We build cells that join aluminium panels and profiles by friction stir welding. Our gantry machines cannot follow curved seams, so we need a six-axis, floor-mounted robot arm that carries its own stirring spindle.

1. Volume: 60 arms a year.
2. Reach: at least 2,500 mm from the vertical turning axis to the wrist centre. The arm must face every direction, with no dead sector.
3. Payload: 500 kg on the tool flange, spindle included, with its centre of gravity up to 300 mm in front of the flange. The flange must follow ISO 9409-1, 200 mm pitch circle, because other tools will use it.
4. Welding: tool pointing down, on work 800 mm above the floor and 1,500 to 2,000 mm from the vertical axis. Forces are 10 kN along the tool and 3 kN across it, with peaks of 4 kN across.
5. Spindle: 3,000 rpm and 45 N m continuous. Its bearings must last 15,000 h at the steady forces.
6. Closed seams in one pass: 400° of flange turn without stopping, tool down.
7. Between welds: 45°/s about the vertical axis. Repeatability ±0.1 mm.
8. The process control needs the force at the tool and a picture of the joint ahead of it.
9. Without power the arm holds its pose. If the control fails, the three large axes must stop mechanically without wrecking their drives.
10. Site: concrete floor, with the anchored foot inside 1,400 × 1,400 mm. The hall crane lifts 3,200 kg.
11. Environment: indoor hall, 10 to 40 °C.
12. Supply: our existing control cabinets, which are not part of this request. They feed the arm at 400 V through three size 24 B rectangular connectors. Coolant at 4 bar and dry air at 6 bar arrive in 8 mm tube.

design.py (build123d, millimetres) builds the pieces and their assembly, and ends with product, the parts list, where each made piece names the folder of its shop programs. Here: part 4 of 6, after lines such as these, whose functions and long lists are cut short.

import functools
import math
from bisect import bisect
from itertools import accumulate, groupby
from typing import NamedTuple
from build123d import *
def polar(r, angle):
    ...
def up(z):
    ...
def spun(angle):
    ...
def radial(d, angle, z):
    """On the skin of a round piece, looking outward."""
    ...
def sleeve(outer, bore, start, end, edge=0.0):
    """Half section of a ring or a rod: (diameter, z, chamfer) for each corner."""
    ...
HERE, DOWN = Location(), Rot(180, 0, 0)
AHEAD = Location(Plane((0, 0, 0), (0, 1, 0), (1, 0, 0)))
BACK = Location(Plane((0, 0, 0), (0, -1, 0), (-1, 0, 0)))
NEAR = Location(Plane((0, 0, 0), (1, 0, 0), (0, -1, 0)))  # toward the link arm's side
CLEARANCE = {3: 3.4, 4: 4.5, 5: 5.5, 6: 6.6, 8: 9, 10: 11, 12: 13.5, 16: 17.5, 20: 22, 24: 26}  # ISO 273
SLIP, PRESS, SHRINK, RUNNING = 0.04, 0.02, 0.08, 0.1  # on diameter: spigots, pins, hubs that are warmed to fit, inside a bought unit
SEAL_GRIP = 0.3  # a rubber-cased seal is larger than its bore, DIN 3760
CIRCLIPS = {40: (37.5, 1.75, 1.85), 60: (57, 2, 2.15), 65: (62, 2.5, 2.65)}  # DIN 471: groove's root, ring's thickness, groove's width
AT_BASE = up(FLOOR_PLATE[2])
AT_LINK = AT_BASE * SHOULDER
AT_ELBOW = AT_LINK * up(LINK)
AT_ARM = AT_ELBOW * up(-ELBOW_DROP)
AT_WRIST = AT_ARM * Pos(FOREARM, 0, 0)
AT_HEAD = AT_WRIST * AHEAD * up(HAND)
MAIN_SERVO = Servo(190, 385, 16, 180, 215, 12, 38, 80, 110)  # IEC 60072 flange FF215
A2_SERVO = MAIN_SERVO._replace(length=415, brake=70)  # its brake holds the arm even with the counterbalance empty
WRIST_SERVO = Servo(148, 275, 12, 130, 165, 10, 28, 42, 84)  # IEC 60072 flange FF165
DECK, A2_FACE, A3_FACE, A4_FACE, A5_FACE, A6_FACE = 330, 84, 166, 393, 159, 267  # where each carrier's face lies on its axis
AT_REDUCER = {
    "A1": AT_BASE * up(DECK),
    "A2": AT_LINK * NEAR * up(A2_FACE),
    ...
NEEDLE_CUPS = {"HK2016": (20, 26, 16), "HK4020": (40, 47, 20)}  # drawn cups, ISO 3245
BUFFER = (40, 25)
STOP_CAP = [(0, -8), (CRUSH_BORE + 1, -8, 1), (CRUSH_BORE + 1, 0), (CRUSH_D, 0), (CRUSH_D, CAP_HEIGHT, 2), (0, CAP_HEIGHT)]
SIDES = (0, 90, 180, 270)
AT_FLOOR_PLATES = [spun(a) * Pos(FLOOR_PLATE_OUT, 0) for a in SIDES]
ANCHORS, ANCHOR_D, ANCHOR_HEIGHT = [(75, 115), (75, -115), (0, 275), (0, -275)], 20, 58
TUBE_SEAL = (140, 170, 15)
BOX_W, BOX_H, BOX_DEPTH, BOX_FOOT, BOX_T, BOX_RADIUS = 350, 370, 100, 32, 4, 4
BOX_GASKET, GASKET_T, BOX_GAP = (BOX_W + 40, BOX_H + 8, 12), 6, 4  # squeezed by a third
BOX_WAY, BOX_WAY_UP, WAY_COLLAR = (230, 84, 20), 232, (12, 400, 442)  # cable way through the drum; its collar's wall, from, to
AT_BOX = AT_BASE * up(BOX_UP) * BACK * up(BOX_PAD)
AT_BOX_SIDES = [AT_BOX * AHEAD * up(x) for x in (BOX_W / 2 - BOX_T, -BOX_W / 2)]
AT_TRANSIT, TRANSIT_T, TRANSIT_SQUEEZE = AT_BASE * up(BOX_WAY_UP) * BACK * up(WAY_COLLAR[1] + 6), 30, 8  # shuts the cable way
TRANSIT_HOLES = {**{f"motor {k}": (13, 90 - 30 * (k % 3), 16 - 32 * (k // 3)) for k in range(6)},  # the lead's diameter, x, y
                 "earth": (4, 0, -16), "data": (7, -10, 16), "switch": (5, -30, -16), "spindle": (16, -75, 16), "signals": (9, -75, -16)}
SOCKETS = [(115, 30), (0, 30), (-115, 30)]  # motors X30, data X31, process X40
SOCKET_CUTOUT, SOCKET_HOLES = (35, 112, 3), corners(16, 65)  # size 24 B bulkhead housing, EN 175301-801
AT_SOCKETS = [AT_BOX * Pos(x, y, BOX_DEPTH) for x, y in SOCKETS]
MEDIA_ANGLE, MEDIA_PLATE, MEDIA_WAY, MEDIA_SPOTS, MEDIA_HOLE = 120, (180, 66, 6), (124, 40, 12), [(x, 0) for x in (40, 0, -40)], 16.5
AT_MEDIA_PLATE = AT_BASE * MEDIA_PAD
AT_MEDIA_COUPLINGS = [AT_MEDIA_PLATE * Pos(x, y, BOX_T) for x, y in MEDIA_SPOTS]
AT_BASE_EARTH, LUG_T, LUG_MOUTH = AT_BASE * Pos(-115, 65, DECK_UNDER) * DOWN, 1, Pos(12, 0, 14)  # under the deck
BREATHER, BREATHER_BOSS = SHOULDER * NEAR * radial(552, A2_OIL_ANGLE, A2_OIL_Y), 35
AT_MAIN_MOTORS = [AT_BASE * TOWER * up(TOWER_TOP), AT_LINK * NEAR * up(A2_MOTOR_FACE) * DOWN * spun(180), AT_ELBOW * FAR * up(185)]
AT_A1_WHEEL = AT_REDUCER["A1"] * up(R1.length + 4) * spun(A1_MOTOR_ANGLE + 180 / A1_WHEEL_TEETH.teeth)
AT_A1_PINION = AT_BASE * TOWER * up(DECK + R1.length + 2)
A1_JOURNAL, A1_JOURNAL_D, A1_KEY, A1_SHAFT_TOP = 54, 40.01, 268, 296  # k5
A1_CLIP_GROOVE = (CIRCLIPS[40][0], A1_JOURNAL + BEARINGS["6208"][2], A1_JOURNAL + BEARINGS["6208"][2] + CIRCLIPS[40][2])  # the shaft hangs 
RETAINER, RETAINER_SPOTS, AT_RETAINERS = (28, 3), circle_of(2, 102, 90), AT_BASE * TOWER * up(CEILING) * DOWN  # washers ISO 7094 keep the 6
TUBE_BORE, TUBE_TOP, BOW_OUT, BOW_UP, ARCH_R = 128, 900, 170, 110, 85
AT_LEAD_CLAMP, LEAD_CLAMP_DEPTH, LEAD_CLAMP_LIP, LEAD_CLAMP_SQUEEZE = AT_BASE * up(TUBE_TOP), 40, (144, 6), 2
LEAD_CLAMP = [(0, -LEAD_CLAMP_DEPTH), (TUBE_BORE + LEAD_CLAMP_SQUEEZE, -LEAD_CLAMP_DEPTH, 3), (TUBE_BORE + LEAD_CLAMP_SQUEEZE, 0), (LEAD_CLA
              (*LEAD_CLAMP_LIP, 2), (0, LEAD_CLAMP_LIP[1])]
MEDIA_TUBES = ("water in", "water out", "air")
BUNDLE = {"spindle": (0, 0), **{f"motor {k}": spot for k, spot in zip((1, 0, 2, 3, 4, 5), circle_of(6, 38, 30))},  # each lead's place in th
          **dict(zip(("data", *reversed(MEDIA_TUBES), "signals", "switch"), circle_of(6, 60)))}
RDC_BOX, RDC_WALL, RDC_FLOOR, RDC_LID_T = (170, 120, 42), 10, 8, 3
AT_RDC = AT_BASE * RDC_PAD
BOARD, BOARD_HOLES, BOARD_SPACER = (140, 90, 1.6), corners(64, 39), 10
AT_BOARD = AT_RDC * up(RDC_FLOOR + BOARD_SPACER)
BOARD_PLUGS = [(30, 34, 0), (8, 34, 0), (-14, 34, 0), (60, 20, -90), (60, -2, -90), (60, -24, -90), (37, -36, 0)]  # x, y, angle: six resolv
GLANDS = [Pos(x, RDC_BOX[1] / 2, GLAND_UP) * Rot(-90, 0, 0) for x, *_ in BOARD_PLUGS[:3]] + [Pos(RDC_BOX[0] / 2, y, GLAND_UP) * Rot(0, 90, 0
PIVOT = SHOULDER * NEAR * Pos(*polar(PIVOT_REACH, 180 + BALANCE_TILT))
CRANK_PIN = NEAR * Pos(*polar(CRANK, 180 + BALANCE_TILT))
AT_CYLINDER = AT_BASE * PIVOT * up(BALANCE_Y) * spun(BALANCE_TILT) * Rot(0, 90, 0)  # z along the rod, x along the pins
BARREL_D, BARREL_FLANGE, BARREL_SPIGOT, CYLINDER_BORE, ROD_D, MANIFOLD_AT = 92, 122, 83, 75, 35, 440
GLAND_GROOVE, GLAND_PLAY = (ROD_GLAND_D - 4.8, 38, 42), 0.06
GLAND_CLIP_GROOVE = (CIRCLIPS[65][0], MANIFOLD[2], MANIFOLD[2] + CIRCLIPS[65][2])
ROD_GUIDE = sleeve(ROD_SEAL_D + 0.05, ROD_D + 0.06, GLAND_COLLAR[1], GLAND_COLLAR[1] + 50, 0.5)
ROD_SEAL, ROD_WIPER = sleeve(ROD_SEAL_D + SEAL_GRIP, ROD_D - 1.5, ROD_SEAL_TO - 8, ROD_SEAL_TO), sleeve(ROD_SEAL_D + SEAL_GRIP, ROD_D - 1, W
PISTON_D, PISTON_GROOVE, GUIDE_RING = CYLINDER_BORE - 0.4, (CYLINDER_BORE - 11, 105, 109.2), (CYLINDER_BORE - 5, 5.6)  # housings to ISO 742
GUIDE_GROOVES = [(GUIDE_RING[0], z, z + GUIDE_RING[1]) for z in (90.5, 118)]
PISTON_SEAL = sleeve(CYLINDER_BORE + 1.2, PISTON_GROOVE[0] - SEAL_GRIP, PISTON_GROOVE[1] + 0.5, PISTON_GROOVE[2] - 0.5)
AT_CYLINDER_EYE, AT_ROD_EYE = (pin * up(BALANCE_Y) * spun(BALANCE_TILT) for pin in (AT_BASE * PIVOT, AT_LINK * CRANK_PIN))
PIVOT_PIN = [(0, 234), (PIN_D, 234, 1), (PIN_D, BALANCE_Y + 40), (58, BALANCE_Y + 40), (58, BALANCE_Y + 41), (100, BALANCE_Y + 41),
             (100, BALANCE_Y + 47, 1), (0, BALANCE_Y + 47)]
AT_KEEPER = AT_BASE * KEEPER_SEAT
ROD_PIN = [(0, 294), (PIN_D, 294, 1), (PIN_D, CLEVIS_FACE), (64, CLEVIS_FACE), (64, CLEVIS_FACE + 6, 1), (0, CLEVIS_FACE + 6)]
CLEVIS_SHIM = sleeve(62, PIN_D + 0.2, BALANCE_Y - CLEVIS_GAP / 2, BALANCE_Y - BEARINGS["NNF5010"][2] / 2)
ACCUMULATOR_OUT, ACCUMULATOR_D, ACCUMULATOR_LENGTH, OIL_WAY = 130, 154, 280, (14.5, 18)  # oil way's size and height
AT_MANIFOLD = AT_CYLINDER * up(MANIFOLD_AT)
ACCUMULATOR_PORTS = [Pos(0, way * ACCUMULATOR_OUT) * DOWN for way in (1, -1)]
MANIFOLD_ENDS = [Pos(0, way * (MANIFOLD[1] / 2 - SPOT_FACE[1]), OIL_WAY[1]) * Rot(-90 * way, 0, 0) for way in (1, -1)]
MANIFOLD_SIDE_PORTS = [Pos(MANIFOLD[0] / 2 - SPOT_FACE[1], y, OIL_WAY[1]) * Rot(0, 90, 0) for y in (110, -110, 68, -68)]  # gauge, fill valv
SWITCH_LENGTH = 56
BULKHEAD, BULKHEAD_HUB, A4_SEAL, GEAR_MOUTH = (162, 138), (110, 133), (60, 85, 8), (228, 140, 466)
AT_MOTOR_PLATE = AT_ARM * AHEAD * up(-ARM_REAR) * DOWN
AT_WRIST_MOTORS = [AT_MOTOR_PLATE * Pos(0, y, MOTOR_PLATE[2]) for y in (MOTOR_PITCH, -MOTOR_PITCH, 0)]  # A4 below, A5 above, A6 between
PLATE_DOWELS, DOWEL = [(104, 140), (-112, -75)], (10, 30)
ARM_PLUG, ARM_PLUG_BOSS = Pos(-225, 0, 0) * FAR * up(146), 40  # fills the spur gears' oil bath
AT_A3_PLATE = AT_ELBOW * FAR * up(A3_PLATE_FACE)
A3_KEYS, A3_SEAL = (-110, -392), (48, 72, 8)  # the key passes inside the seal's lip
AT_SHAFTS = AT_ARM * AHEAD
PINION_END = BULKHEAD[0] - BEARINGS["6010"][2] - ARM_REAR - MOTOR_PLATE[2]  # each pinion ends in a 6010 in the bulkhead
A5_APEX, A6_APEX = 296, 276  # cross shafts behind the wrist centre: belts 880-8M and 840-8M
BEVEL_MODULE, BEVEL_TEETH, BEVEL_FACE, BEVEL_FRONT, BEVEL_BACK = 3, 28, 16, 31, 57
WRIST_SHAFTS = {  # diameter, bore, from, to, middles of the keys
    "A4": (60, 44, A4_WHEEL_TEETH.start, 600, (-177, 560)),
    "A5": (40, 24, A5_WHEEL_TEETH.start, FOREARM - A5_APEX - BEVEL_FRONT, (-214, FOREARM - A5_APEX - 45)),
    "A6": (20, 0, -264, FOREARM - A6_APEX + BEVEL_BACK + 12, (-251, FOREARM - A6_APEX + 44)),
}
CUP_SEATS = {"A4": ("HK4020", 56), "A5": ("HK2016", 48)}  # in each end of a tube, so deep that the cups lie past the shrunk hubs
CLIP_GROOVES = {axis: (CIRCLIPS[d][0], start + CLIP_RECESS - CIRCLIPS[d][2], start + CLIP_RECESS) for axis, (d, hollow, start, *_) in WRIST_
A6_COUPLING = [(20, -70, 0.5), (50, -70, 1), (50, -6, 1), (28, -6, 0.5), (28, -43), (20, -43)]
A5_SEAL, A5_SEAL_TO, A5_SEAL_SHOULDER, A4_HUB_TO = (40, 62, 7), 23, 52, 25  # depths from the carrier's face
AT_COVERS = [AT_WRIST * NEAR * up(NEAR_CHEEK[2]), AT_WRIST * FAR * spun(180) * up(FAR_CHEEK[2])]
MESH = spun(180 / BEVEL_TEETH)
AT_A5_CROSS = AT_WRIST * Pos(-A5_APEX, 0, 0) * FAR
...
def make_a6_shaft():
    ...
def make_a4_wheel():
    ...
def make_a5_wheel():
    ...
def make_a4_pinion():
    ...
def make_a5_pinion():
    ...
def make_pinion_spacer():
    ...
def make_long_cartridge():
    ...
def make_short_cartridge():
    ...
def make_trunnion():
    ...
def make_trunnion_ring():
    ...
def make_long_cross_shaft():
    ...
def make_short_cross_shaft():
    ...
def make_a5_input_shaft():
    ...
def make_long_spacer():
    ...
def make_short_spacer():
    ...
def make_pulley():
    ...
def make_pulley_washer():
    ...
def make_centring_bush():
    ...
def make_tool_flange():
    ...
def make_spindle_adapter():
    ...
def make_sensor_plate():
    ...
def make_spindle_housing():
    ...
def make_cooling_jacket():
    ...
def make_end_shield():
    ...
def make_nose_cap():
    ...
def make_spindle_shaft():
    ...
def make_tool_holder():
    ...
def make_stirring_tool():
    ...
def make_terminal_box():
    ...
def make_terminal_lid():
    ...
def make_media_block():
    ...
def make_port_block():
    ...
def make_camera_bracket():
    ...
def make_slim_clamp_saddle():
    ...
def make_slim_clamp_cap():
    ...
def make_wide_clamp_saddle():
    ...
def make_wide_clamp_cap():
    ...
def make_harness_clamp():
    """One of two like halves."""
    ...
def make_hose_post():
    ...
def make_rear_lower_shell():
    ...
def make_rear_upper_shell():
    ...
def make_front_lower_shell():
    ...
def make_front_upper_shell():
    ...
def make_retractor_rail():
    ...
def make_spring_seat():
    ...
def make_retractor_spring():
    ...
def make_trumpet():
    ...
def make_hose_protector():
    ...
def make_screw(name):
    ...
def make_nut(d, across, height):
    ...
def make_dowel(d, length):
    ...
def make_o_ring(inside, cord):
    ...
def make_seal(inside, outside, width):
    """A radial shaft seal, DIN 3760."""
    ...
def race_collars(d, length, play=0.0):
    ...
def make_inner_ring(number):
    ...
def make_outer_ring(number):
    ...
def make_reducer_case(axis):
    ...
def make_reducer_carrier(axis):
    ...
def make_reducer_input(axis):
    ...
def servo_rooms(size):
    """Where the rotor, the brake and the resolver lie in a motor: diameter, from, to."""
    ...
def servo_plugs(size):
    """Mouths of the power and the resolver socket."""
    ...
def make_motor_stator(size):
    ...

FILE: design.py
def make_motor_rotor(size):
    rotor, brake, resolver = servo_rooms(size)
    with BuildPart() as shaft:
        turn(sleeve(size.shaft, 0, -size.shaft_length, 0, 1))
        turn(sleeve(size.shaft + 7, 0, -6, size.length - 16))
        turn(sleeve(size.shaft + 17, 0, 16, 24))
        turn(sleeve(rotor[0], 0, *rotor[1:]))
        turn(sleeve(brake[0] - 12, 0, brake[1] + 8, brake[1] + 14))
        fitted_key(size.shaft, -size.shaft_length / 2 - 6)
    return shaft.part


def make_motor_brake(size):
    d, start, end = servo_rooms(size)[1]
    with BuildPart() as brake:
        turn(sleeve(d, size.shaft + 11, start, end))
        bore(d - 10, start + 7.8, start + 14.2)
    return brake.part


def make_motor_resolver(size):
    d, start, end = servo_rooms(size)[2]
    return turned(sleeve(d, size.shaft + 8, start, end))


def make_a6_coupling():
    with BuildPart() as coupling:
        turn(A6_COUPLING)
        keyway(20, A6_COUPLING[0][1], A6_COUPLING[-1][1])
        keyway(28, A6_COUPLING[-1][1], 0)
        drill(HOLES["Motor hub"])
    return coupling.part

@functools.cache
def bevel_blank():
    """A mitre gear with its apex at the origin; the teeth are those of the spur gear on its back cone."""
    lean, pitch = math.sqrt(0.5), BEVEL_MODULE * BEVEL_TEETH / 2
    cone = pitch / lean
    small = 1 - BEVEL_FACE / cone

    def on_cone(height, size=1.0):
        return 2 * (pitch + height * lean) * size, (pitch - height * lean) * size

    def gap(size):
        flank = [polar(r, angle) for r, angle in gap_flank(BEVEL_MODULE, BEVEL_TEETH / lean)]
        return gap_wire(*([Vector(x * lean, way * y, 2 * pitch - x * lean) * size for x, y in flank] for way in (1, -1)))

    heel, toe = on_cone(-2 * BEVEL_MODULE), on_cone((pitch - BEVEL_FRONT / small) / lean, small)
    with BuildPart() as gear:
        turn([(0, BEVEL_FRONT), toe, on_cone(BEVEL_MODULE, small), on_cone(BEVEL_MODULE), heel, (0, heel[1])])
        with PolarLocations(0, BEVEL_TEETH, 180 / BEVEL_TEETH):
            add(Solid.make_loft([gap(small - 0.03), gap(1.03)], ruled=True), mode=Mode.SUBTRACT)
    return gear.part


def make_bevel_gear(d):
    with BuildPart() as gear:
        add(bevel_blank())
        turn([(0, 44), (58, 44), (58, BEVEL_BACK - 1, 1), (d + 10, BEVEL_BACK - 1), (d + 10, BEVEL_BACK), (0, BEVEL_BACK)])
        bore(d - 3 * PRESS, 0, BEVEL_BACK)
        keyway(d, 0, BEVEL_BACK)
    return gear.part


def make_belt(span):
    with BuildPart() as belt:
        with BuildSketch(Pos(-span / 2, 0)):
            SlotCenterToCenter(span, PULLEY_D + 2 * BELT_T)
            SlotCenterToCenter(span, PULLEY_D + 0.06, mode=Mode.SUBTRACT)
        extrude(amount=BELT_W / 2, both=True)
    return belt.part


def make_tensioner_hub():
    low, high = TENSIONER_FACE
    with BuildPart() as hub:
        turn(sleeve(TENSIONER_HUB, 0, 0, high, 0.5))
        for collar in race_collars(TENSIONER_HUB, high - low):
            turn(collar, up(low))
        turn([(0, 0), (CLEARANCE[8], 0), (CLEARANCE[8], TENSIONER_GRIP), (14.5, TENSIONER_GRIP), (14.5, high), (0, high)], Pos(0, TENSIONER_THROW), Mode.SUBTRACT)
        pocket(hexagon(6), high - 8, high, Pos(0, -TENSIONER_THROW))  # for the key that sets it
    return hub.part


def make_tensioner_roller():
    low, high = TENSIONER_FACE
    with BuildPart() as roller:
        turn(sleeve(TENSIONER_D, TENSIONER_HUB + RUNNING, low, high, 1))
        for collar in race_collars(TENSIONER_HUB, high - low, RUNNING):
            turn(collar, up(low), Mode.SUBTRACT)
    return roller.part


def studded(stud, section, across=0, height=0):
    """A bought part that is screwed in by its own stud; `across` gives it a hexagon."""
    d, pitch, length = STUDS[stud]
    with BuildPart() as part:
        turn([(0, -length), (d, -length, 0.6), (d, 0), *section])
        if across:
            pad(hexagon(across), 0, height)
    return part.part


def make_buffer():
    return studded("Buffer", [(BUFFER[0], 0), (*BUFFER, 4), (0, BUFFER[1])])


def make_cable_transit():
    width, height, radius = BOX_WAY
    with BuildPart() as transit:
        with BuildSketch():
            RectangleRounded(width + TRANSIT_SQUEEZE, height + TRANSIT_SQUEEZE, radius + TRANSIT_SQUEEZE / 2)
            for d, x, y in TRANSIT_HOLES.values():
                with Locations((x, y)):
                    Circle((d - SEAL_GRIP) / 2, mode=Mode.SUBTRACT)
        extrude(amount=TRANSIT_T)
    return transit.part


def make_lead_clamp():
    with BuildPart() as clamp:
        turn(LEAD_CLAMP)
        for lead, spot in BUNDLE.items():
            with Locations(spot):
                Hole(((TUBE_D if lead in MEDIA_TUBES else TRANSIT_HOLES[lead][0]) - SEAL_GRIP) / 2)
    return clamp.part


def make_oil_plug():
    return studded("Oil plug", [(16, 8), (0, 8)], 22, 8)


def make_gland(name):
    across, height, cable_d = GLAND_BODIES[name]
    with BuildPart() as gland:
        add(studded(name, [(across - 1, 0), (across - 1, height, 3), (0, height)], across, 5))
        Hole(cable_d / 2)
    return gland.part


def make_round_plug(name):
    d, length = ROUND_PLUGS[name]
    return studded(name, [(d - 4, 0), (d - 4, 14), (d, 14, 1), (d, 36, 1), (d - 4, 36), (d - 4, length, 5), (0, length)])


def make_grommet():
    lip, top = GROMMET_HOLE + 5, TERMINAL_WALL + 2
    return turned([(8, -2), (GROMMET_HOLE - 1, -2), (GROMMET_HOLE + 2, 0), (GROMMET_HOLE, 0), (GROMMET_HOLE, TERMINAL_WALL), (lip, TERMINAL_WALL), (lip, top, 1), (8, top)])


def make_earth_lug():
    reach, _, height = LUG_MOUTH.position
    with BuildPart() as lug:
        pad(slot(reach + 10, 11), 0, LUG_T, Pos(reach / 2 - 0.5, 0))
        turn(sleeve(6.5, 4, LUG_T, height), Pos(reach, 0))
        Hole(CLEARANCE[6] / 2)
    return lug.part


def make_taper_plug(stud):
    d, pitch, length = STUDS[stud]
    with BuildPart() as plug:
        turn(sleeve(d, 0, -length, 0, 0.6))
        pocket(hexagon(d / 2), -length / 2, 0)
    return plug.part


def make_grease_nipple():
    with BuildPart() as nipple:
        add(studded("Fitting", [(10, 3), (0, 3)], 11, 3))
        turn([(0, 0), (7, 3), (0, 3)], mode=Mode.SUBTRACT)
    return nipple.part


def make_lever_pivot():
    d, length = LEVER_PIVOT
    with BuildPart() as screw:
        add(studded("Lever pivot", [(d - 0.06, 0), (d - 0.06, length), (30, length), (30, length + 14, 1.5), (0, length + 14)]))
        pocket(hexagon(10), length + 6, length + 14)
    return screw.part


def make_circlip(d):
    root, thickness, groove_width = CIRCLIPS[d]
    with BuildPart() as clip:
        with BuildSketch():
            Circle(root / 2 + d / 10)
            with Locations((root / 2 + 2, 0)):
                RectangleRounded(9, 16, 2)
            Circle(root / 2, mode=Mode.SUBTRACT)
            Rectangle(d, 3, align=(Align.MIN, Align.CENTER), mode=Mode.SUBTRACT)
            with Locations((root / 2 + 3, 4.7), (root / 2 + 3, -4.7)):
                Circle(1.25, mode=Mode.SUBTRACT)
        extrude(amount=-thickness)
    return clip.part


def make_media_coupling():
    with BuildPart() as coupling:
        add(studded("Media coupling", [(18, 0), (18, 14), (23, 14, 1), (23, 36, 1), (0, 36)], 22, 7))
        Hole(TUBE_D / 2)
    return coupling.part


def make_guide_ring():
    with BuildPart() as ring:
        turn(sleeve(CYLINDER_BORE - 0.06, GUIDE_RING[0], 0.1, GUIDE_RING[1] - 0.1))
        pocket(oblong(CYLINDER_BORE, 2), 0, GUIDE_RING[1], Pos(CYLINDER_BORE / 2, 0))
    return ring.part


def make_burst_disc():
    return studded("Port", [(14, 0), (14, 18, 1), (0, 18)], 19, 10)


def make_pressure_switch():
    return studded("Port", [(18, 0), (18, 12), (26, 12), (26, SWITCH_LENGTH, 3), (0, SWITCH_LENGTH)], 22, 10)


def make_gauge():
    return studded("Port", [(12, 14), (50, 14), (50, 38, 2), (0, 38)], 17, 10)


def make_fill_valve():
    return studded("Port", [(16, 0), (16, 30, 2), (0, 30)], 19, 10)


def make_flow_switch():
    return studded("Port", [(48, 0), (48, 62, 3), (42, 62), (42, 148, 2), (0, 148)])


def make_air_valve():
    return studded("Port", [(20, 0), (20, 72, 1), (0, 72)], 22, 10)


def make_elbow_fitting():
    with BuildPart() as fitting:
        add(studded("Fitting", [(14, 0), (14, 26, 2), (0, 26)], 15, 7))
        turn(sleeve(15, 0, -4, 18, 1), up(17) * Rot(0, 90, 0))
        bore(TUBE_D - 1, -10, 22)
        bore(TUBE_D, 0, 20, up(17) * Rot(0, 90, 0))
    return fitting.part


def make_accumulator():
    r, end = ACCUMULATOR_D / 2, ACCUMULATOR_LENGTH
    with BuildPart() as vessel:
        revolve(polygon([(0, 24), (r, 24, 64), (r, end - 10, 68), (0, end - 10)]).moved(NEAR), Axis.Z)
        turn(sleeve(2 * r + 3, 2 * r - 6, end / 2 - 12, end / 2 - 4, 1))  # girth weld
        add(studded("Accumulator", [(40, 0), (44, end, 4), (0, end)], 46, 16))
        revolve(polygon([(0, 34), (r - 9, 34, 56), (r - 9, end - 20, 60), (0, end - 20)]).moved(NEAR), Axis.Z, mode=Mode.SUBTRACT)
        bore(12, -20, 40)
    return vessel.part


def make_connector():
    with BuildPart() as plug:
        pad(oblong(45, 142, 5), 0, 5)
        pad(oblong(42, 118, 4), 5, 32)
        pad(oblong(46, 120, 6), 32, 124)
        for way in (1, -1):
            pad(oblong(20, 22), 62, 104, Pos(0, way * 70))
            pocket(oblong(22, 14), 69, 97, Pos(0, way * 67))
        turn([(0, 58), (30, 58), (30, 84), (40, 84), (40, 112, 5), (0, 112)], up(100) * Rot(90, 0, 0))
        for x, y in SOCKET_HOLES:
            bore(CLEARANCE[4], 0, 5, Pos(x, y))
    return plug.part


def make_spindle_stator():
    with BuildPart() as stator:
        turn(sleeve(STATOR_D + SHRINK, ROTOR_D + 1.2, *STACK))
        turn(sleeve(STATOR_D - 12, ROTOR_D + 12, STACK[0] - END_WINDING, STACK[1] + END_WINDING, 4))
    return stator.part


def make_encoder():
    with BuildPart() as encoder:
        turn(sleeve(ENCODER_D, 61, SHIELD_FROM - 26, SHIELD_FROM))
        turn(sleeve(116, 61, SHIELD_FROM - 4, SHIELD_FROM))
        drill(clear(AT_HEAD, "Encoder screw"))
    return encoder.part


def make_terminal_strip():
    with BuildPart() as strip:
        pad(oblong(*STRIP[:2], 2), 0, STRIP[2])
        with Locations(up(STRIP[2])), GridLocations(8, 10, 5, 2):
            Box(5, 6, 6, mode=Mode.SUBTRACT)
        drill(HOLES["Terminal strip"])
    return strip.part


def make_locknut():
    with BuildPart() as nut:
        turn([(70, LOCKNUT_FROM), (92, LOCKNUT_FROM), (92, FRONT_BEARINGS, 3.5), (70, FRONT_BEARINGS)])
        for angle in SIDES:
            pocket(oblong(8, 8), LOCKNUT_FROM, FRONT_BEARINGS, spun(angle) * Pos(46.5, 0))
    return nut.part


def make_camera():
    with BuildPart() as camera:
        pad(oblong(40, 44, 5), 0, 20)
        turn([(0, 20), (36, 20), (36, 28), (48, 32), (48, 64, 4), (0, 64)])
        turn([(0, 0), (20, 0), (20, 27, 0.5), (16, 27), (16, 25), (0, 25)], SIGHT_LINE)
        drill(HOLES["Camera"])
    return camera.part


def make_ring_lamp():
    with BuildPart() as lamp:
        turn(sleeve(76, 26, -13, 13, 5), SIGHT_LINE)
        pad(oblong(24, 14, 3), 0, 14)
        drill(HOLES["Camera"])
    return lamp.part


# ================================================================ places of the small parts
CARTRIDGES = [(AT_A5_CROSS * MESH, LONG_REACH), (AT_A6_CROSS * MESH, SHORT_REACH), (AT_TRUNNION * MESH, SHORT_REACH), (AT_A6_INPUT, LONG_REACH)]
AT_BEARINGS = {
    "6004": [AT_A6_INPUT * up(BEVEL_BACK - A6_APEX)],
    "6008": [AT_REDUCER["A4"]],
    "6010": [place * up(PINION_END) for place in AT_WRIST_MOTORS[:2]],
    "6210": [AT_HEAD * up(TAIL_BEARING)],
    "6012": [AT_SHAFTS * up(-BULKHEAD[0])],
    "6205": [place * up(z) for place, reach in CARTRIDGES for z in (BEVEL_BACK, reach - 15)] + [AT_A5_INPUT * up(LONG_REACH - 15)],
    "6208": [AT_A1_PINION * up(A1_JOURNAL)],
    "7314": [AT_HEAD * up(FRONT_BEARINGS + z) for z in (FRONT_WIDTH, 0)],
    "61826": [AT_TRUNNION * up(SUPPORT_FROM)],
    "NNF5010": [AT_CYLINDER_EYE * up(-40), AT_CYLINDER_EYE, AT_ROD_EYE * up(-20)],
}
AT_CUPS = {cup: [AT_SHAFTS * up(z) for z in (WRIST_SHAFTS[axis][2] + depth - NEEDLE_CUPS[cup][2], WRIST_SHAFTS[axis][3] - depth)] for axis, (cup, depth) in CUP_SEATS.items()}
AT_KEYS = {
    38: [AT_A1_PINION * radial(38, 0, A1_KEY)] + [AT_MAIN_MOTORS[2] * radial(38, 0, z) for z in A3_KEYS],
    25: [place * radial(25, 0, z) for place, reach in CARTRIDGES for z in (BEVEL_KEY, reach + PULLEY_KEY)]
    + [AT_A5_INPUT * radial(25, 0, z) for z in (A5_INPUT_KEY, LONG_REACH + PULLEY_KEY)]
    + [AT_SHAFTS * radial(WRIST_SHAFTS[axis][0], 0, z) for axis in ("A4", "A5") for z in WRIST_SHAFTS[axis][4]],
    20: [AT_SHAFTS * radial(20, 0, z) for z in WRIST_SHAFTS["A6"][4]],
}
AT_ANCHORS = [plate * Pos(x, y) for plate in AT_FLOOR_PLATES for x, y in ANCHORS]
AT_OIL_PLUGS = [AT_BASE * BREATHER, AT_ARM * ARM_PLUG, *(AT_MANIFOLD * end for end in MANIFOLD_ENDS)]
AT_AIR_OUT, AT_WATER_IN, AT_WATER_OUT = AT_HEAD * MEDIA_SEAT * AIR_OUTLET * spun(-45), AT_HEAD * MEDIA_SEAT * WATER_INLET * spun(90), AT_HEAD * WATER_OUTLET * spun(90)
AT_FITTINGS = [*(AT_HEAD * place for place in FITTINGS), AT_WATER_OUT, AT_WATER_IN, AT_AIR_OUT]
AT_INLETS = {name: AT_HEAD * TERMINAL_SEAT * inlet for name, inlet in TERMINAL_INLETS.items()}
AT_FILL_PLUGS = [place * mouth * up(-PLUG_SUNK) for place, wall, mouths in FILL_PORTS.values() for mouth in mouths]
AT_FILL_PLUGS += [mouth * up(-PLUG_SUNK) for mouth in (AT_BASE * A2_DRAIN, *(AT_ARM * port for port in A3_OIL_PORTS))]
AT_PORT_SEALS = [place * up(PORT_SEAL_SEAT[1] / 2) for place in (*(AT_HEAD * seat for seat in (MEDIA_SEAT * Pos(*WATER_PORT), *PORT_SEATS)),
                                                                 *(AT_REDUCER[axis] * Pos(x, y) for axis, spots in OIL_SPOTS.items() for x, y in spots))]
AT_NIPPLES = [AT_BASE * PIVOT * up(PIVOT_PIN[-1][1]), AT_LINK * CRANK_PIN * up(ROD_PIN[-1][1])]
BELT_MIDDLE = sum(PULLEY_FACE) / 2


def copies(piece, places):
    return [place * piece for place in places]


def screws(name, make=make_screw):
    return copies(make(name), [place for group in SCREWS[name] for place in group.places])


# ================================================================ words for the product
def named(piece, *numbers):
    return [f"{piece}-{k}" for k in numbers]


def first(*pieces):
    return [f"{piece}-1" for piece in pieces]


def every(piece, count):
    return named(piece, *range(1, count + 1))


def screw_names(name, *which):
    """The copies of those sets of a screw; their sleeves, if they have any, come first."""
    ends = [0, *accumulate(len(group.spots) for group in SCREWS[name])]
    pieces = [name.replace("screw", "sleeve"), name] if name in SLEEVED else [name]
    return [f"{piece}-{k + 1}" for piece in pieces for group in which or range(len(SCREWS[name])) for k in range(ends[group], ends[group + 1])]


def all_screws(*names):
    return [copy for name in names for copy in screw_names(name)]


def inner(number, *copies_):
    return named(f"Bearing {number} inner ring", *copies_)


def outer(number, *copies_):
    return named(f"Bearing {number} outer ring", *copies_)


def bearing(number, k=1):
    return inner(number, k) + outer(number, k)


def motor_case(size, k):
    return [f"{size} motor {part}-{k}" for part in ("stator", "brake", "resolver")]


def motor(size, k):
    return [*motor_case(size, k), f"{size} motor rotor-{k}"]


def reducer(axis):
    return [f"{axis} reducer {part}-1" for part in ("case", "carrier", "input")]


def spot(place):
    return [round(v, 3) for v in place.position]


def way(place, length=1):
    return [round(v * length, 6) for v in Plane(place).z_dir]


def put(names, place=None, travel=100):
    """A step of the order: the copies come in down the z of `place`."""
    names = [names] if isinstance(names, str) else names
    return {"put": names} if place is None else {"put": names, "from": way(place), "travel": travel}


def drive_in(name, *which):
    return [put(list(alike), SCREWS[name][k].seat, SCREWS[name][k].length + 30)
            for k in which or range(len(SCREWS[name])) for _, alike in groupby(screw_names(name, k), lambda copy: copy.split("-")[0])]


def group(name, *steps):
    return {"group": name, "steps": list(steps)}


def made(name, material, finish, **more):
    return {name: {"folder": name.lower().replace(" ", "_"), "material": material, "finish": finish, **more}}


def bought(name, sold_as, grams, finish="steel", material="steel", **more):
    return {name: {"bought": sold_as, "grams": grams, "finish": finish, "material": material, **more}}


def thread(male, d, pitch, start, end):
    return {"male": male, "d": d, "pitch": pitch, "from": spot(start), "to": spot(end)}


def taps(piece):
    return [thread(False, hole.d, hole.pitch, hole.at, hole.at * up(-hole.depth)) for hole in HOLES.get(piece, []) if hole.kind == "tap"]


def stud(name):
    d, pitch, length = STUDS[name]
    return [thread(True, d, pitch, HERE, up(-length))]


def hinge(name, on, moves, place, **more):
    return {"name": name, "type": "hinge", "on": on, "moves": moves, "at": spot(place), "axis": way(place), **more}


def couple(follows, drive, ratio, between, **more):
    return {"follows": follows, "drive": drive, "ratio": ratio, "between": between, **more}


# ================================================================ cable ways
def via(body, frame, *points):
    """Points of a way on one body: (x, y, z) and the direction there."""
    return [(body, (frame * Pos(*p[:3])).position, Plane(frame * Location(Plane((0, 0, 0), z_dir=p[3:]))).z_dir) for p in points]


def into(body, place, straight=45):
    """Straight into a socket, gland or fitting."""
    return via(body, place, (0, 0, straight, 0, 0, -1), (0, 0, 0, 0, 0, -1))


def backward(points):
    return [(body, at, -along) for body, at, along in reversed(points)]


def abreast(points, r, angle):
    """The same way for one lead of a bundle, r off its middle."""
    out, side = [], Plane((0, 0, 0), z_dir=points[0][2]).x_dir.rotate(Axis((0, 0, 0), points[0][2]), angle)
    for body, at, along in points:
        side = (side - along * side.dot(along)).normalized()
        out.append((body, at + side * r, along))
    return out


def cable(d, points, finish="black rubber"):
    return {"d": d, "finish": finish, "through": [[body, [round(v, 1) for v in at], [round(v, 3) for v in along]] for body, at, along in points]}


def under_deck(lead, side):
    """From that side of the drum through the slack bow, where nothing holds it, and up the cable tube to the clamp."""
    x, y = BUNDLE[lead]
    inside, across, _ = Vector(x, y).rotate(Axis.Z, -side)
    return (via("base", AT_BASE * spun(side), (BOW_OUT, across, BOW_UP + inside, -1, 0, 0))
            + via("column", AT_LEAD_CLAMP, (x, y, -LEAD_CLAMP_DEPTH, 0, 0, 1), (x, y, LEAD_CLAMP_LIP[1], 0, 0, 1)))


def over_rim(lead, side):
    """From the clamp in an arch toward that side, and down beside the cable tube."""
    inside, across, _ = Vector(*BUNDLE[lead]).rotate(Axis.Z, -side)
    arch = [polar(ARCH_R - inside, angle) for angle in (120, 50, -20)]
    return via("column", AT_LEAD_CLAMP * up(LEAD_CLAMP_LIP[1]) * spun(side), *[(ARCH_R + x, across, z, z, 0, -x) for x, z in arch])


def riser(lead, socket, row):
    """A lead from a connector, through its hole in the transit, to the top of the cable tube."""
    d, x, y = TRANSIT_HOLES[lead]
    through = via("base", AT_TRANSIT, ((2 * x + SOCKETS[socket][0]) / 3, y + 55, TRANSIT_T + 58, 0, -1, 0), (x, y, TRANSIT_T + 3, 0, 0, -1), (x, y, -10, 0, 0, -1))
    return via("base", AT_SOCKETS[socket], (0, row, 0, 0, -0.3, -1)) + through + (under_deck(lead, 180) if lead in BUNDLE else [])


def media_riser(tube, coupling):
    """A tube from its coupling to the top of the cable tube."""
    return via("base", coupling, (0, 0, -STUDS["Media coupling"][2], 0, 0, -1)) + under_deck(tube, MEDIA_ANGLE)


def conduit(side):
    """Round the back of the column, into the hood, up inside the link arm and over the elbow."""
    x = side * CONDUIT_PITCH / 2
    return (via("column", AT_BASE, (-200, -30 + x, 680, -1, -0.2, -0.1), (-425 - x, -200, 650, 0, -1, 0), (-270, -325 - x, 643, 1, 0, 0), (90, -335 - x, 648, 1, -0.1, 0.15))
            + via("link", AT_LINK, (x - 75, -370, -235 - x, 0.65, 0, 0.75)) + via("link", AT_HARNESS_CLAMPS[0], (x, 0, HARNESS_UP, 0, 1, 0))
            + via("link", AT_LINK, (x, -400, 600, 0, -0.05, 1), (x, -430, 1080, 0, 0, 1)) + via("link", AT_HARNESS_CLAMPS[1], (x, 0, HARNESS_UP, 0, 1, 0))
            + via("link", AT_ELBOW, (95 + x, -405, 150 - x, 0.7, 0.45, 0.5))
            + via("forearm", AT_HARNESS_CLAMPS[2], (x - 45, -175, HARNESS_UP + 16, 0.5, 0.85, -0.05), (x, 0, HARNESS_UP, 0, 1, 0), (x, 250, HARNESS_UP, 0, 1, -0.1)))


PROCESS_WAY = (via("column", AT_BASE, (-260, 50, 668, -1, 0.1, 0), (-550, -110, 668, -0.55, -0.85, 0), (-540, -375, 668, 0.7, -0.7, 0))
               + via("column", AT_WIDE_CLAMPS[0], (0, 0, CLAMP_UP, 0, -1, 0)) + via("column", AT_BASE, (250, -515, 665, 1, -0.12, 0.05))
               + via("link", AT_LINK, (0, -541, -120, 0, 0, 1)) + [point for clamp in AT_SLIM_CLAMPS for point in via("link", clamp, (0, 0, CLAMP_UP, 0, 1, 0))]
               + via("link", AT_ELBOW, (5, -541, -70, 0.05, 0, 1), (215, -470, 170, 0.85, 0.5, 0.08))
               + via("forearm", AT_WIDE_CLAMPS[1], (0, -WIDE / 2, CLAMP_UP, 0, 1, 0), (0, WIDE / 2, CLAMP_UP, 0, 1, 0)))

# The wrist hose is held by the spring seat and by the clamp on its post alone.
# Between trumpet and post it lies free, in a slack bow behind the wrist, which it winds round as A4 and A6 turn
WRIST_WAY = (via("slider", AT_RETRACTOR, (SLIDER_AT, 0, 0, 1, 0, 0)) + via("forearm", AT_RETRACTOR, (TRUMPET_FROM + 60, 0, 0, 1, 0, 0))
             + via("forearm", AT_PROTECTOR, (0, 0, -40, 0, 0, 1), (0, 0, 0, 0, 0, 1), (0, 0, 40, 0, 0, 1))
             + via("forearm", AT_WRIST, (-115, 450, -40, 1, -0.1, -0.1))
             + via("flange", AT_WIDE_CLAMPS[2], (0, -WIDE / 2, CLAMP_UP, 0, 1, 0), (0, WIDE / 2 + 8, CLAMP_UP, 0, 1, 0)))


def motor_leads(plug, d):
    """plug 0: phases, earth and brake, from connector X30. plug 1: resolver and thermistor, from the converter board."""
    motors = [*zip(AT_MAIN_MOTORS, (MAIN_SERVO, A2_SERVO, MAIN_SERVO))] + [(place, WRIST_SERVO) for place in AT_WRIST_MOTORS]
    leads = []
    for k, (place, size) in enumerate(motors):
        if plug:
            points = from_board(k)
            points += [] if k < 2 else via("column", AT_BASE, (10, 130, 730 + 12 * k, -0.8, -1, -0.1), (-85, 55, 690 + 12 * k, -0.6, -1, -0.3))
        else:
            points = riser(f"motor {k}", 0, 16 * k - 40)
            points += via("column", AT_BASE, [(-10, 250, 1080, -0.2, 1, 0.5), (70, 200, 1010, 0.3, 1, 0)][k]) if k < 2 else over_rim(f"motor {k}", 180)
        if k >= 2:
            points += abreast(conduit(1 - 2 * plug), d * 0.72, 90 * k)
            points += via("forearm", AT_ARM, (90, 250 + 16 * k + 8 * plug, 190 + 14 * plug, -1, 0.2, 0))
        leads.append(cable(d, points + into("column" if k < 2 else "forearm", place * servo_plugs(size)[plug])))
    return leads


def from_board(k):
    plug = via("column", AT_BOARD, (*BOARD_PLUGS[k][:2], 9, *Plane(GLANDS[k]).z_dir))
    return plug + via("column", AT_RDC * GLANDS[k], (0, 0, -RDC_WALL, 0, 0, 1), (0, 0, 30, 0, 0, 1))


def onto_strip(x, y, lean=0):
    return via("flange", AT_STRIP, (x, y, STRIP[2], lean, 0, -1))


def through_gland():
    return via("flange", AT_INLETS["Signal gland"], (0, 0, 34, 0, 0, -1), (0, 0, -8, 0, 0, -1)) + onto_strip(16, 5, -2)


def behind_socket(name, aside=0):
    return via("flange", AT_INLETS[name], (aside, 0, -STUDS[name][2], 0, 0, 1))


def through_floor(grommet, aside):
    x = GROMMET_SPOTS[grommet][0]
    return via("flange", AT_STRIP, (x + aside, 0, -10, 0, 0, 1), (x + aside, 0, STRIP[2] + 4, 0, 0, 1), (x / 2 + aside, -3, STRIP[2] + 17, -x, 0, 0)) + onto_strip(x / 8 + aside, -5)


def earth_leads():
    """From X30 to the base, and from the power socket to the spindle's housing."""
    return [cable(4, riser("earth", 0, 52) + into("base", AT_LUGS[0] * LUG_MOUTH, 15)),
            cable(4, via("flange", AT_LUGS[1] * LUG_MOUTH, (0, 0, 0, 0, 0, 1)) + behind_socket("Power socket", -9))]


def switch_lead():
    """From X31, over the column's spine, to the counterbalance's pressure switch."""
    over = via("column", AT_BASE, (20, -110, 1020, 0.1, -1, 0), (65, -175, 950, 0.2, -0.3, -1))
    return cable(5, riser("switch", 1, 20) + over + into("cylinder", AT_MANIFOLD * MANIFOLD_SIDE_PORTS[3] * up(SWITCH_LENGTH), 20))


def purge_tube():
    """From the media block, round the far side of the housing, to its fitting."""
    round_ = [(*polar(HOUSING_D / 2 + 5, a), 265 - a / 3, *polar(1, a - 90), 0.15) for a in (40, 0, -40, -80, -115)]
    return cable(TUBE_D, backward(into("flange", AT_AIR_OUT * FITTING_MOUTH, 8)) + via("flange", AT_HEAD, *round_) + into("flange", AT_HEAD * PURGE_IN * FITTING_MOUTH, 10))


def process_leads():
    """Spindle power and signals from connector X40, water in, water out and air from their couplings: through both hoses to the spindle."""
    tubes = [((140, 135, 120, -0.7, 0.45, 0.4), AT_WATER_IN * FITTING_MOUTH), ((185, 55, 150, -0.6, 0, 0.8), AT_WATER_OUT * FITTING_MOUTH),
             ((170, 120, 155, -0.5, 0.5, 0.7), AT_HEAD * MEDIA_SEAT * AIR_VALVE_AT * radial(20, 0, 20))]
    plugs = [(d, via("flange", AT_HEAD, (228, 135, z, 0, 1, 0)) + into("flange", AT_INLETS[name] * up(ROUND_PLUGS[name][1]), 20)) for d, name, z in zip((16, 9), ROUND_PLUGS, (130, 105))]
    ends = plugs + [(TUBE_D, via("flange", AT_HEAD, over) + into("flange", mouth, 15)) for over, mouth in tubes]
    starts = [riser(lead, 2, 18 * k - 18) + over_rim(lead, 180) for k, lead in enumerate(("spindle", "signals"))]
    starts += [media_riser(tube, coupling) + over_rim(tube, 180) for tube, coupling in zip(MEDIA_TUBES, AT_MEDIA_COUPLINGS)]
    loop = (via("forearm", AT_ARM, (325, 0, 252, -0.7, 0.55, 0.45))
            + via("forearm", AT_RETRACTOR, (720, 85, -95, -0.8, 0.5, 0.3), (480, 2 * BIGHT, -15, -1, 0.05, 0.15), (SLIDER_AT, 2 * BIGHT, 0, -1, 0, 0), (SLIDER_AT - BIGHT, BIGHT, 0, 0, -1, 0)))
    return [cable(d, start + abreast(PROCESS_WAY + loop + WRIST_WAY, 18, 72 * k) + end) for k, (start, (d, end)) in enumerate(zip(starts, ends))]


def spindle_leads():
    """The stator to the power socket; signal socket, encoder, load cells, camera, lamp and flow switch to the terminal strip. The last three share a gland with a three-hole insert."""
    x, z = LEAD_WAY[1:]
    stator = via("flange", AT_HEAD, (x, STATOR_D / 2 - 10, z, 0, 1, 0), (x, 178, z, 0, 1, 0)) + behind_socket("Power socket")
    encoder = via("flange", AT_HEAD, (*polar(ENCODER_D / 2, 76), 75, *polar(1, 76), 0), (*polar(120, 76), 75, *polar(1, 76), 0))
    leads = [cable(8, stator), cable(6, backward(behind_socket("Signal socket")) + onto_strip(8, 5)), cable(4, encoder + through_floor(0, -2))]
    for start, turns, hand, end in ((97.5, (), 1, (1, 2)), (202.5, (170, 140, 116), -1, (1, -2)), (-22.5, (10, 40, 62), 1, (0, 2))):
        round_ = [(*polar(140 if a == start else 130, a), 77, *polar(1, a + 90 * hand), 0) for a in (start, *turns)]
        leads.append(cable(3, via("flange", AT_HEAD, *round_) + through_floor(*end)))
    for place, half in ((AT_CAMERA, 20), (AT_LAMP, 12)):
        leads.append(cable(4, via("flange", place, (half, 0, 6, 1, 0, 0)) + via("flange", AT_HEAD, (99, -99, 320, 0.6, 0.6, -0.5), (139, 20, 250, 0, 0.8, -0.6), (135, 135, 150, -0.3, 0.7, -0.6))
                           + through_gland()))
    switch = via("flange", AT_HEAD * MEDIA_SEAT * FLOW_SWITCH_AT, (*polar(24, 50), 12, *polar(1, 50), 0)) + via("flange", AT_HEAD, (60, 182, 150, 1, 0, -0.4))
    return [*leads, cable(4, switch + through_gland())]


if __name__ == "__main__":
    assembly = Compound(children=[
        *copies(make_floor_plate(), AT_FLOOR_PLATES),  # Floor plate
        *copies(turned(sleeve(ANCHOR_D, 0, 0, ANCHOR_HEIGHT, 1)), AT_ANCHORS),  # Anchor rod
        *copies(make_nut(ANCHOR_D, 30, 18), [place * AT_BASE for place in AT_ANCHORS]),  # Anchor nut
        AT_BASE * make_base(),  # Base-1
        AT_BOX * make_connector_box(),  # Connector box-1
        *copies(make_box_side(), AT_BOX_SIDES),  # Box side
        AT_BOX * up(BOX_GAP) * make_box_frame(),  # Box frame-1
        AT_BOX * make_box_gasket(),  # Box gasket-1
        AT_TRANSIT * make_cable_transit(),  # Cable transit-1
        *copies(make_connector(), AT_SOCKETS),  # Connector
        AT_MEDIA_PLATE * make_media_plate(),  # Media plate-1
        *copies(make_media_coupling(), AT_MEDIA_COUPLINGS),  # Media coupling
        *copies(make_nut(16, 24, 8), [place * up(-BOX_T) * DOWN for place in AT_MEDIA_COUPLINGS]),  # Coupling nut
        AT_LEVER * make_stop_lever(),  # Stop lever-1
        AT_BASE * LEVER_SEAT * make_lever_pivot(),  # Lever pivot-1
        AT_BASE * up(DECK - TUBE_SEAL[2]) * make_seal(*TUBE_SEAL),  # Tube seal-1
        AT_BASE * make_column(),  # Column-1
        AT_BASE * make_cable_tube(),  # Cable tube-1
        AT_LEAD_CLAMP * make_lead_clamp(),  # Lead clamp-1
        AT_A1_WHEEL * make_a1_wheel(),  # A1 wheel-1
        AT_A1_PINION * make_a1_pinion_shaft(),  # A1 pinion shaft-1
        AT_A1_PINION * up(A1_CLIP_GROOVE[2]) * make_circlip(40),  # A1 circlip-1
        *copies(turned(sleeve(RETAINER[0], CLEARANCE[8], 0, RETAINER[1])), [AT_RETAINERS * Pos(x, y) for x, y in RETAINER_SPOTS]),  # Retainer washer
        *copies(make_coupling(), AT_MAIN_MOTORS[::2]),  # Coupling
        AT_RDC * make_converter_box(),  # Converter box-1
        AT_RDC * up(RDC_BOX[2]) * make_converter_lid(),  # Converter lid-1
        AT_BOARD * make_resolver_board(),  # Resolver board-1
        *copies(turned(sleeve(6, 3.2, -BOARD_SPACER, 0)), [AT_BOARD * Pos(x, y) for x, y in BOARD_HOLES]),  # Board spacer
        *copies(make_gland("Gland"), [AT_RDC * place for place in GLANDS]),  # Gland
        *copies(make_earth_lug(), AT_LUGS),  # Earth lug
        *copies(make_long_crush_stop(), AT_LONG_STOPS),  # Long crush stop
        *copies(make_short_crush_stop(), AT_SHORT_STOPS),  # Short crush stop
        *copies(turned(STOP_CAP), AT_STOP_CAPS),  # Stop cap
        *copies(make_buffer(), AT_BUFFERS),  # Buffer
        *copies(make_oil_plug(), AT_OIL_PLUGS),  # Oil plug
        *copies(make_taper_plug("Fill plug"), AT_FILL_PLUGS),  # Fill plug
        AT_CYLINDER_EYE * make_cylinder_eye(),  # Cylinder eye-1
        AT_CYLINDER * make_cylinder_barrel(),  # Cylinder barrel-1
        AT_MANIFOLD * make_manifold(),  # Manifold-1
        AT_MANIFOLD * make_rod_gland(),  # Rod gland-1
        AT_MANIFOLD * up(GLAND_CLIP_GROOVE[2]) * make_circlip(65),  # Gland circlip-1
        AT_CYLINDER * make_piston(),  # Piston-1
        AT_CYLINDER * make_piston_rod(),  # Piston rod-1
        AT_ROD_EYE * make_rod_eye(),  # Rod eye-1
        AT_BASE * PIVOT * make_pivot_pin(),  # Pivot pin-1
        AT_KEEPER * make_pin_keeper(),  # Pin keeper-1
        AT_LINK * CRANK_PIN * make_rod_pin(),  # Rod pin-1
        AT_LINK * CRANK_PIN * turned(CLEVIS_SHIM),  # Clevis shim-1
        *copies(make_grease_nipple(), AT_NIPPLES),  # Grease nipple
        AT_CYLINDER * turned(PISTON_SEAL),  # Piston seal-1
        *copies(make_guide_ring(), [AT_CYLINDER * up(start) for root, start, end in GUIDE_GROOVES]),  # Guide ring
        AT_MANIFOLD * up(sum(GLAND_GROOVE[1:]) / 2) * make_o_ring(61, 3),  # Gland seal-1
        AT_MANIFOLD * turned(ROD_WIPER),  # Rod wiper-1
        AT_MANIFOLD * up(5.2) * make_o_ring(BARREL_SPIGOT - 6, 3),  # Barrel seal-1
        AT_MANIFOLD * turned(ROD_SEAL),  # Rod seal-1
        AT_MANIFOLD * turned(ROD_GUIDE),  # Rod guide-1
        *copies(make_accumulator(), [AT_MANIFOLD * port for port in ACCUMULATOR_PORTS]),  # Accumulator
        *copies(make_accumulator_rest(), [AT_MANIFOLD * spun(a) * up(-ACCUMULATOR_LENGTH / 2 - 20) for a in (0, 180)]),  # Accumulator rest
        AT_MANIFOLD * MANIFOLD_SIDE_PORTS[0] * make_gauge(),  # Gauge-1
        AT_MANIFOLD * MANIFOLD_SIDE_PORTS[1] * make_fill_valve(),  # Fill valve-1
        AT_MANIFOLD * MANIFOLD_SIDE_PORTS[2] * make_burst_disc(),  # Burst disc-1
        AT_MANIFOLD * MANIFOLD_SIDE_PORTS[3] * make_pressure_switch(),  # Pressure switch-1
        AT_LINK * make_link_arm(),  # Link arm-1
        AT_ARM * make_forearm(),  # Forearm-1
        AT_A3_PLATE * make_a3_motor_plate(),  # A3 motor plate-1
        AT_MAIN_MOTORS[2] * make_a3_input_shaft(),  # A3 input shaft-1
        AT_REDUCER["A3"] * up(-A3_SEAL[2] - 2) * make_seal(*A3_SEAL),  # A3 shaft seal-1
        AT_MOTOR_PLATE * make_wrist_motor_plate(),  # Wrist motor plate-1
        *copies(make_dowel(*DOWEL), [AT_MOTOR_PLATE * Pos(x, y, -DOWEL[1] / 2) for x, y in PLATE_DOWELS]),  # Plate dowel
        AT_SHAFTS * make_a4_shaft(),  # A4 shaft-1
        AT_SHAFTS * make_a5_shaft(),  # A5 shaft-1
        AT_SHAFTS * make_a6_shaft(),  # A6 shaft-1
        AT_SHAFTS * make_a4_wheel(),  # A4 wheel-1
        AT_SHAFTS * make_a5_wheel(),  # A5 wheel-1
        AT_ARM * BACK * up(BULKHEAD_HUB[1] + 2) * make_seal(*A4_SEAL),  # A4 shaft seal-1
        AT_REDUCER["A4"] * up(A5_SEAL_TO) * DOWN * make_seal(*A5_SEAL),  # A5 shaft seal-1
        AT_SHAFTS * up(CLIP_GROOVES["A4"][2]) * make_circlip(60),  # A4 circlip-1
        AT_SHAFTS * up(CLIP_GROOVES["A5"][2]) * make_circlip(40),  # A5 circlip-1
        AT_SHAFTS * make_pinion_spacer(),  # Pinion spacer-1
        AT_WRIST_MOTORS[0] * make_a4_pinion(),  # A4 pinion-1
        AT_WRIST_MOTORS[1] * make_a5_pinion(),  # A5 pinion-1
        AT_WRIST_MOTORS[2] * make_a6_coupling(),  # A6 coupling-1
        AT_WRIST * make_wrist_fork(),  # Wrist fork-1
        *copies(make_wrist_cover(), AT_COVERS),  # Wrist cover
        AT_WRIST * make_swing_housing(),  # Swing housing-1
        *copies(make_long_cartridge(), [AT_A5_CROSS, AT_A6_INPUT]),  # Long cartridge
        AT_A6_CROSS * make_short_cartridge(),  # Short cartridge-1
        AT_TRUNNION * make_trunnion(),  # Trunnion-1
        AT_TRUNNION * make_trunnion_ring(),  # Trunnion ring-1
        AT_A5_INPUT * make_centring_bush(),  # Centring bush-1
        *copies(make_long_cross_shaft(), [AT_A5_CROSS * MESH, AT_A6_INPUT]),  # Long cross shaft
        *copies(make_short_cross_shaft(), [AT_A6_CROSS * MESH, AT_TRUNNION * MESH]),  # Short cross shaft
        AT_A5_INPUT * make_a5_input_shaft(),  # A5 input shaft-1
        *copies(make_long_spacer(), [AT_A5_CROSS, AT_A6_INPUT]),  # Long spacer
        *copies(make_short_spacer(), [AT_A6_CROSS, AT_TRUNNION]),  # Short spacer
        *copies(make_seal(*CARTRIDGE_SEAL), [place * up(reach - 17) * DOWN for place, reach in CARTRIDGES]),  # Cartridge seal
        AT_A6_INPUT * up(-A5_APEX) * DOWN * make_bevel_gear(40),  # A5 bevel pinion-1
        AT_A6_INPUT * up(-A6_APEX) * make_bevel_gear(20),  # A6 bevel pinion-1
        *copies(make_bevel_gear(25), [place for place, reach in CARTRIDGES]),  # Bevel gear
        *copies(make_pulley(), AT_PULLEYS),  # Pulley
        *copies(make_pulley_washer(), [place * up(PULLEY_FACE[1]) for place in AT_PULLEYS]),  # Pulley washer
        AT_TRUNNION * up(-LONG_REACH - BELT_MIDDLE) * make_belt(A5_APEX),  # A5 belt-1
        AT_TRUNNION * up(SHORT_REACH + BELT_MIDDLE) * make_belt(A6_APEX),  # A6 belt-1
        *copies(make_tensioner_hub(), AT_TENSIONERS),  # Belt tensioner hub
        *copies(make_tensioner_roller(), AT_TENSIONERS),  # Belt tensioner roller
        AT_HEAD * make_tool_flange(),  # Tool flange-1
        AT_ADAPTER * make_spindle_adapter(),  # Spindle adapter-1
        AT_HEAD * make_sensor_plate(),  # Sensor plate-1
        AT_HEAD * make_spindle_housing(),  # Spindle housing-1
        AT_HEAD * make_cooling_jacket(),  # Cooling jacket-1
        AT_HEAD * make_end_shield(),  # End shield-1
        AT_HEAD * make_nose_cap(),  # Nose cap-1
        AT_HEAD * make_spindle_shaft(),  # Spindle shaft-1
        AT_HEAD * make_tool_holder(),  # Tool holder-1
        AT_HEAD * make_stirring_tool(),  # Stirring tool-1
        AT_HEAD * make_spindle_stator(),  # Spindle stator-1
        AT_HEAD * make_encoder(),  # Encoder-1
        AT_HEAD * make_locknut(),  # Locknut-1
        AT_HEAD * make_camera_bracket(),  # Camera bracket-1
        AT_HEAD * turned(sleeve(ROTOR_D, 60, STACK[0] - 2, JACKET_TO, 1)),  # Spindle rotor-1
        AT_HEAD * turned(sleeve(60, 40 - 2 * PRESS, SHIELD_FROM - 24, TAIL_BEARING - 4, 0.5)),  # Encoder ring-1
        AT_HEAD * AT_FLANGE_PIN * up(-FLANGE_PIN[1] / 2) * make_dowel(*FLANGE_PIN),  # Flange pin-1

        *copies(make_dowel(*DRIVE_PIN), [AT_HEAD * Pos(x, y, GAUGE_LINE - 10) for x, y in DRIVE_PINS]),  # Drive pin
        *copies(turned(LOAD_CELL), [AT_HEAD * Pos(x, y) for x, y in CELL_SPOTS]),  # Load cell
        AT_HEAD * up(JACKET_GROOVES[0][1] + 2) * make_o_ring(JACKET_D - 5, 3),  # Jacket seal-1
        AT_HEAD * up(JACKET_GROOVES[1][1] + 2) * make_o_ring(JACKET_FRONT - 5, 3),  # Front jacket seal-1
        AT_HEAD * LEAD_MOUTH * turned(sleeve(LEAD_WAY[0] + SEAL_GRIP, 10, -LEAD_SLEEVE, 0)),  # Lead sleeve-1
        AT_HEAD * up(NOSE_CAP[-1][1] - NOSE_SEAL[2]) * make_seal(*NOSE_SEAL),  # Nose seal-1
        AT_HEAD * TERMINAL_SEAT * make_terminal_box(),  # Terminal box-1
        AT_HEAD * TERMINAL_SEAT * up(TERMINAL_BOX[2]) * make_terminal_lid(),  # Terminal lid-1
        *copies(make_grommet(), [AT_HEAD * TERMINAL_SEAT * Pos(x, y) for x, y in GROMMET_SPOTS]),  # Grommet
        AT_INLETS["Power socket"] * make_round_plug("Power socket"),  # Power socket-1
        AT_INLETS["Signal socket"] * make_round_plug("Signal socket"),  # Signal socket-1
        AT_INLETS["Signal gland"] * make_gland("Signal gland"),  # Signal gland-1
        AT_STRIP * make_terminal_strip(),  # Terminal strip-1
        AT_HEAD * MEDIA_SEAT * make_media_block(),  # Media block-1
        *copies(make_port_block(), [AT_HEAD * seat for seat in PORT_SEATS]),  # Port block
        *copies(make_o_ring(*PORT_SEAL), AT_PORT_SEALS),  # Port seal
        AT_HEAD * MEDIA_SEAT * WATER_PLUG * make_taper_plug("Fitting"),  # Way plug-1
        AT_HEAD * MEDIA_SEAT * FLOW_SWITCH_AT * make_flow_switch(),  # Flow switch-1
        AT_HEAD * MEDIA_SEAT * AIR_VALVE_AT * make_air_valve(),  # Air valve-1
        *copies(make_elbow_fitting(), AT_FITTINGS),  # Elbow fitting
        AT_CAMERA * make_camera(),  # Camera-1
        AT_LAMP * make_ring_lamp(),  # Ring lamp-1
        *copies(make_slim_clamp_saddle(), AT_SLIM_CLAMPS),  # Slim clamp saddle
        *copies(make_slim_clamp_cap(), AT_SLIM_CLAMPS),  # Slim clamp cap
        *copies(make_wide_clamp_saddle(), AT_WIDE_CLAMPS),  # Wide clamp saddle
        *copies(make_wide_clamp_cap(), AT_WIDE_CLAMPS),  # Wide clamp cap
        *copies(make_harness_clamp(), [place * half for place in AT_HARNESS_CLAMPS for half in (HERE, up(2 * HARNESS_UP) * DOWN)]),  # Harness clamp
        AT_HEAD * HOSE_POST * make_hose_post(),  # Hose post-1
        AT_RAIL * make_retractor_rail(),  # Retractor rail-1
        AT_RETRACTOR * make_rear_lower_shell(),  # Rear lower shell-1
        AT_RETRACTOR * make_rear_upper_shell(),  # Rear upper shell-1
        AT_RETRACTOR * make_front_lower_shell(),  # Front lower shell-1
        AT_RETRACTOR * make_front_upper_shell(),  # Front upper shell-1
        AT_RETRACTOR * AHEAD * make_spring_seat(),  # Spring seat-1
        AT_SPRING * make_retractor_spring(),  # Retractor spring-1
        AT_RETRACTOR * AHEAD * make_trumpet(),  # Trumpet-1
        AT_PROTECTOR * make_hose_protector(),  # Hose protector-1
        *copies(make_nut(5, 8, 4.7), [place * up(-ears.grip) * DOWN for ears in SCREWS["Shell screw"] for place in ears.places]),  # Shell nut
        *copies(make_motor_stator(MAIN_SERVO), AT_MAIN_MOTORS[::2]),  # Main motor stator
        *copies(make_motor_rotor(MAIN_SERVO), AT_MAIN_MOTORS[::2]),  # Main motor rotor
        *copies(make_motor_brake(MAIN_SERVO), AT_MAIN_MOTORS[::2]),  # Main motor brake
        *copies(make_motor_resolver(MAIN_SERVO), AT_MAIN_MOTORS[::2]),  # Main motor resolver
        AT_MAIN_MOTORS[1] * make_motor_stator(A2_SERVO),  # A2 motor stator-1
        AT_MAIN_MOTORS[1] * make_motor_rotor(A2_SERVO),  # A2 motor rotor-1
        AT_MAIN_MOTORS[1] * make_motor_brake(A2_SERVO),  # A2 motor brake-1
        AT_MAIN_MOTORS[1] * make_motor_resolver(A2_SERVO),  # A2 motor resolver-1
        *copies(make_motor_stator(WRIST_SERVO), AT_WRIST_MOTORS),  # Wrist motor stator
        *copies(make_motor_rotor(WRIST_SERVO), AT_WRIST_MOTORS),  # Wrist motor rotor
        *copies(make_motor_brake(WRIST_SERVO), AT_WRIST_MOTORS),  # Wrist motor brake
        *copies(make_motor_resolver(WRIST_SERVO), AT_WRIST_MOTORS),  # Wrist motor resolver
        AT_REDUCER["A1"] * make_reducer_case("A1"),  # A1 reducer case-1
        AT_REDUCER["A1"] * make_reducer_carrier("A1"),  # A1 reducer carrier-1
        AT_REDUCER["A1"] * make_reducer_input("A1"),  # A1 reducer input-1
        AT_REDUCER["A2"] * make_reducer_case("A2"),  # A2 reducer case-1
        AT_REDUCER["A2"] * make_reducer_carrier("A2"),  # A2 reducer carrier-1
        AT_REDUCER["A2"] * spun(180) * make_reducer_input("A2"),  # A2 reducer input-1
        AT_REDUCER["A3"] * make_reducer_case("A3"),  # A3 reducer case-1
        AT_REDUCER["A3"] * make_reducer_carrier("A3"),  # A3 reducer carrier-1
        AT_REDUCER["A3"] * spun(180) * make_reducer_input("A3"),  # A3 reducer input-1
        AT_REDUCER["A4"] * make_reducer_case("A4"),  # A4 reducer case-1
        AT_REDUCER["A4"] * make_reducer_carrier("A4"),  # A4 reducer carrier-1
        AT_REDUCER["A4"] * make_reducer_input("A4"),  # A4 reducer input-1
        AT_REDUCER["A5"] * make_reducer_case("A5"),  # A5 reducer case-1
        AT_REDUCER["A5"] * make_reducer_carrier("A5"),  # A5 reducer carrier-1
        AT_REDUCER["A5"] * make_reducer_input("A5"),  # A5 reducer input-1
        AT_REDUCER["A6"] * make_reducer_case("A6"),  # A6 reducer case-1
        AT_REDUCER["A6"] * make_reducer_carrier("A6"),  # A6 reducer carrier-1
        AT_REDUCER["A6"] * make_reducer_input("A6"),  # A6 reducer input-1
        *copies(make_inner_ring("6004"), AT_BEARINGS["6004"]),  # Bearing 6004 inner ring
        *copies(make_outer_ring("6004"), AT_BEARINGS["6004"]),  # Bearing 6004 outer ring
        *copies(make_inner_ring("6008"), AT_BEARINGS["6008"]),  # Bearing 6008 inner ring
        *copies(make_outer_ring("6008"), AT_BEARINGS["6008"]),  # Bearing 6008 outer ring
        *copies(make_inner_ring("6010"), AT_BEARINGS["6010"]),  # Bearing 6010 inner ring
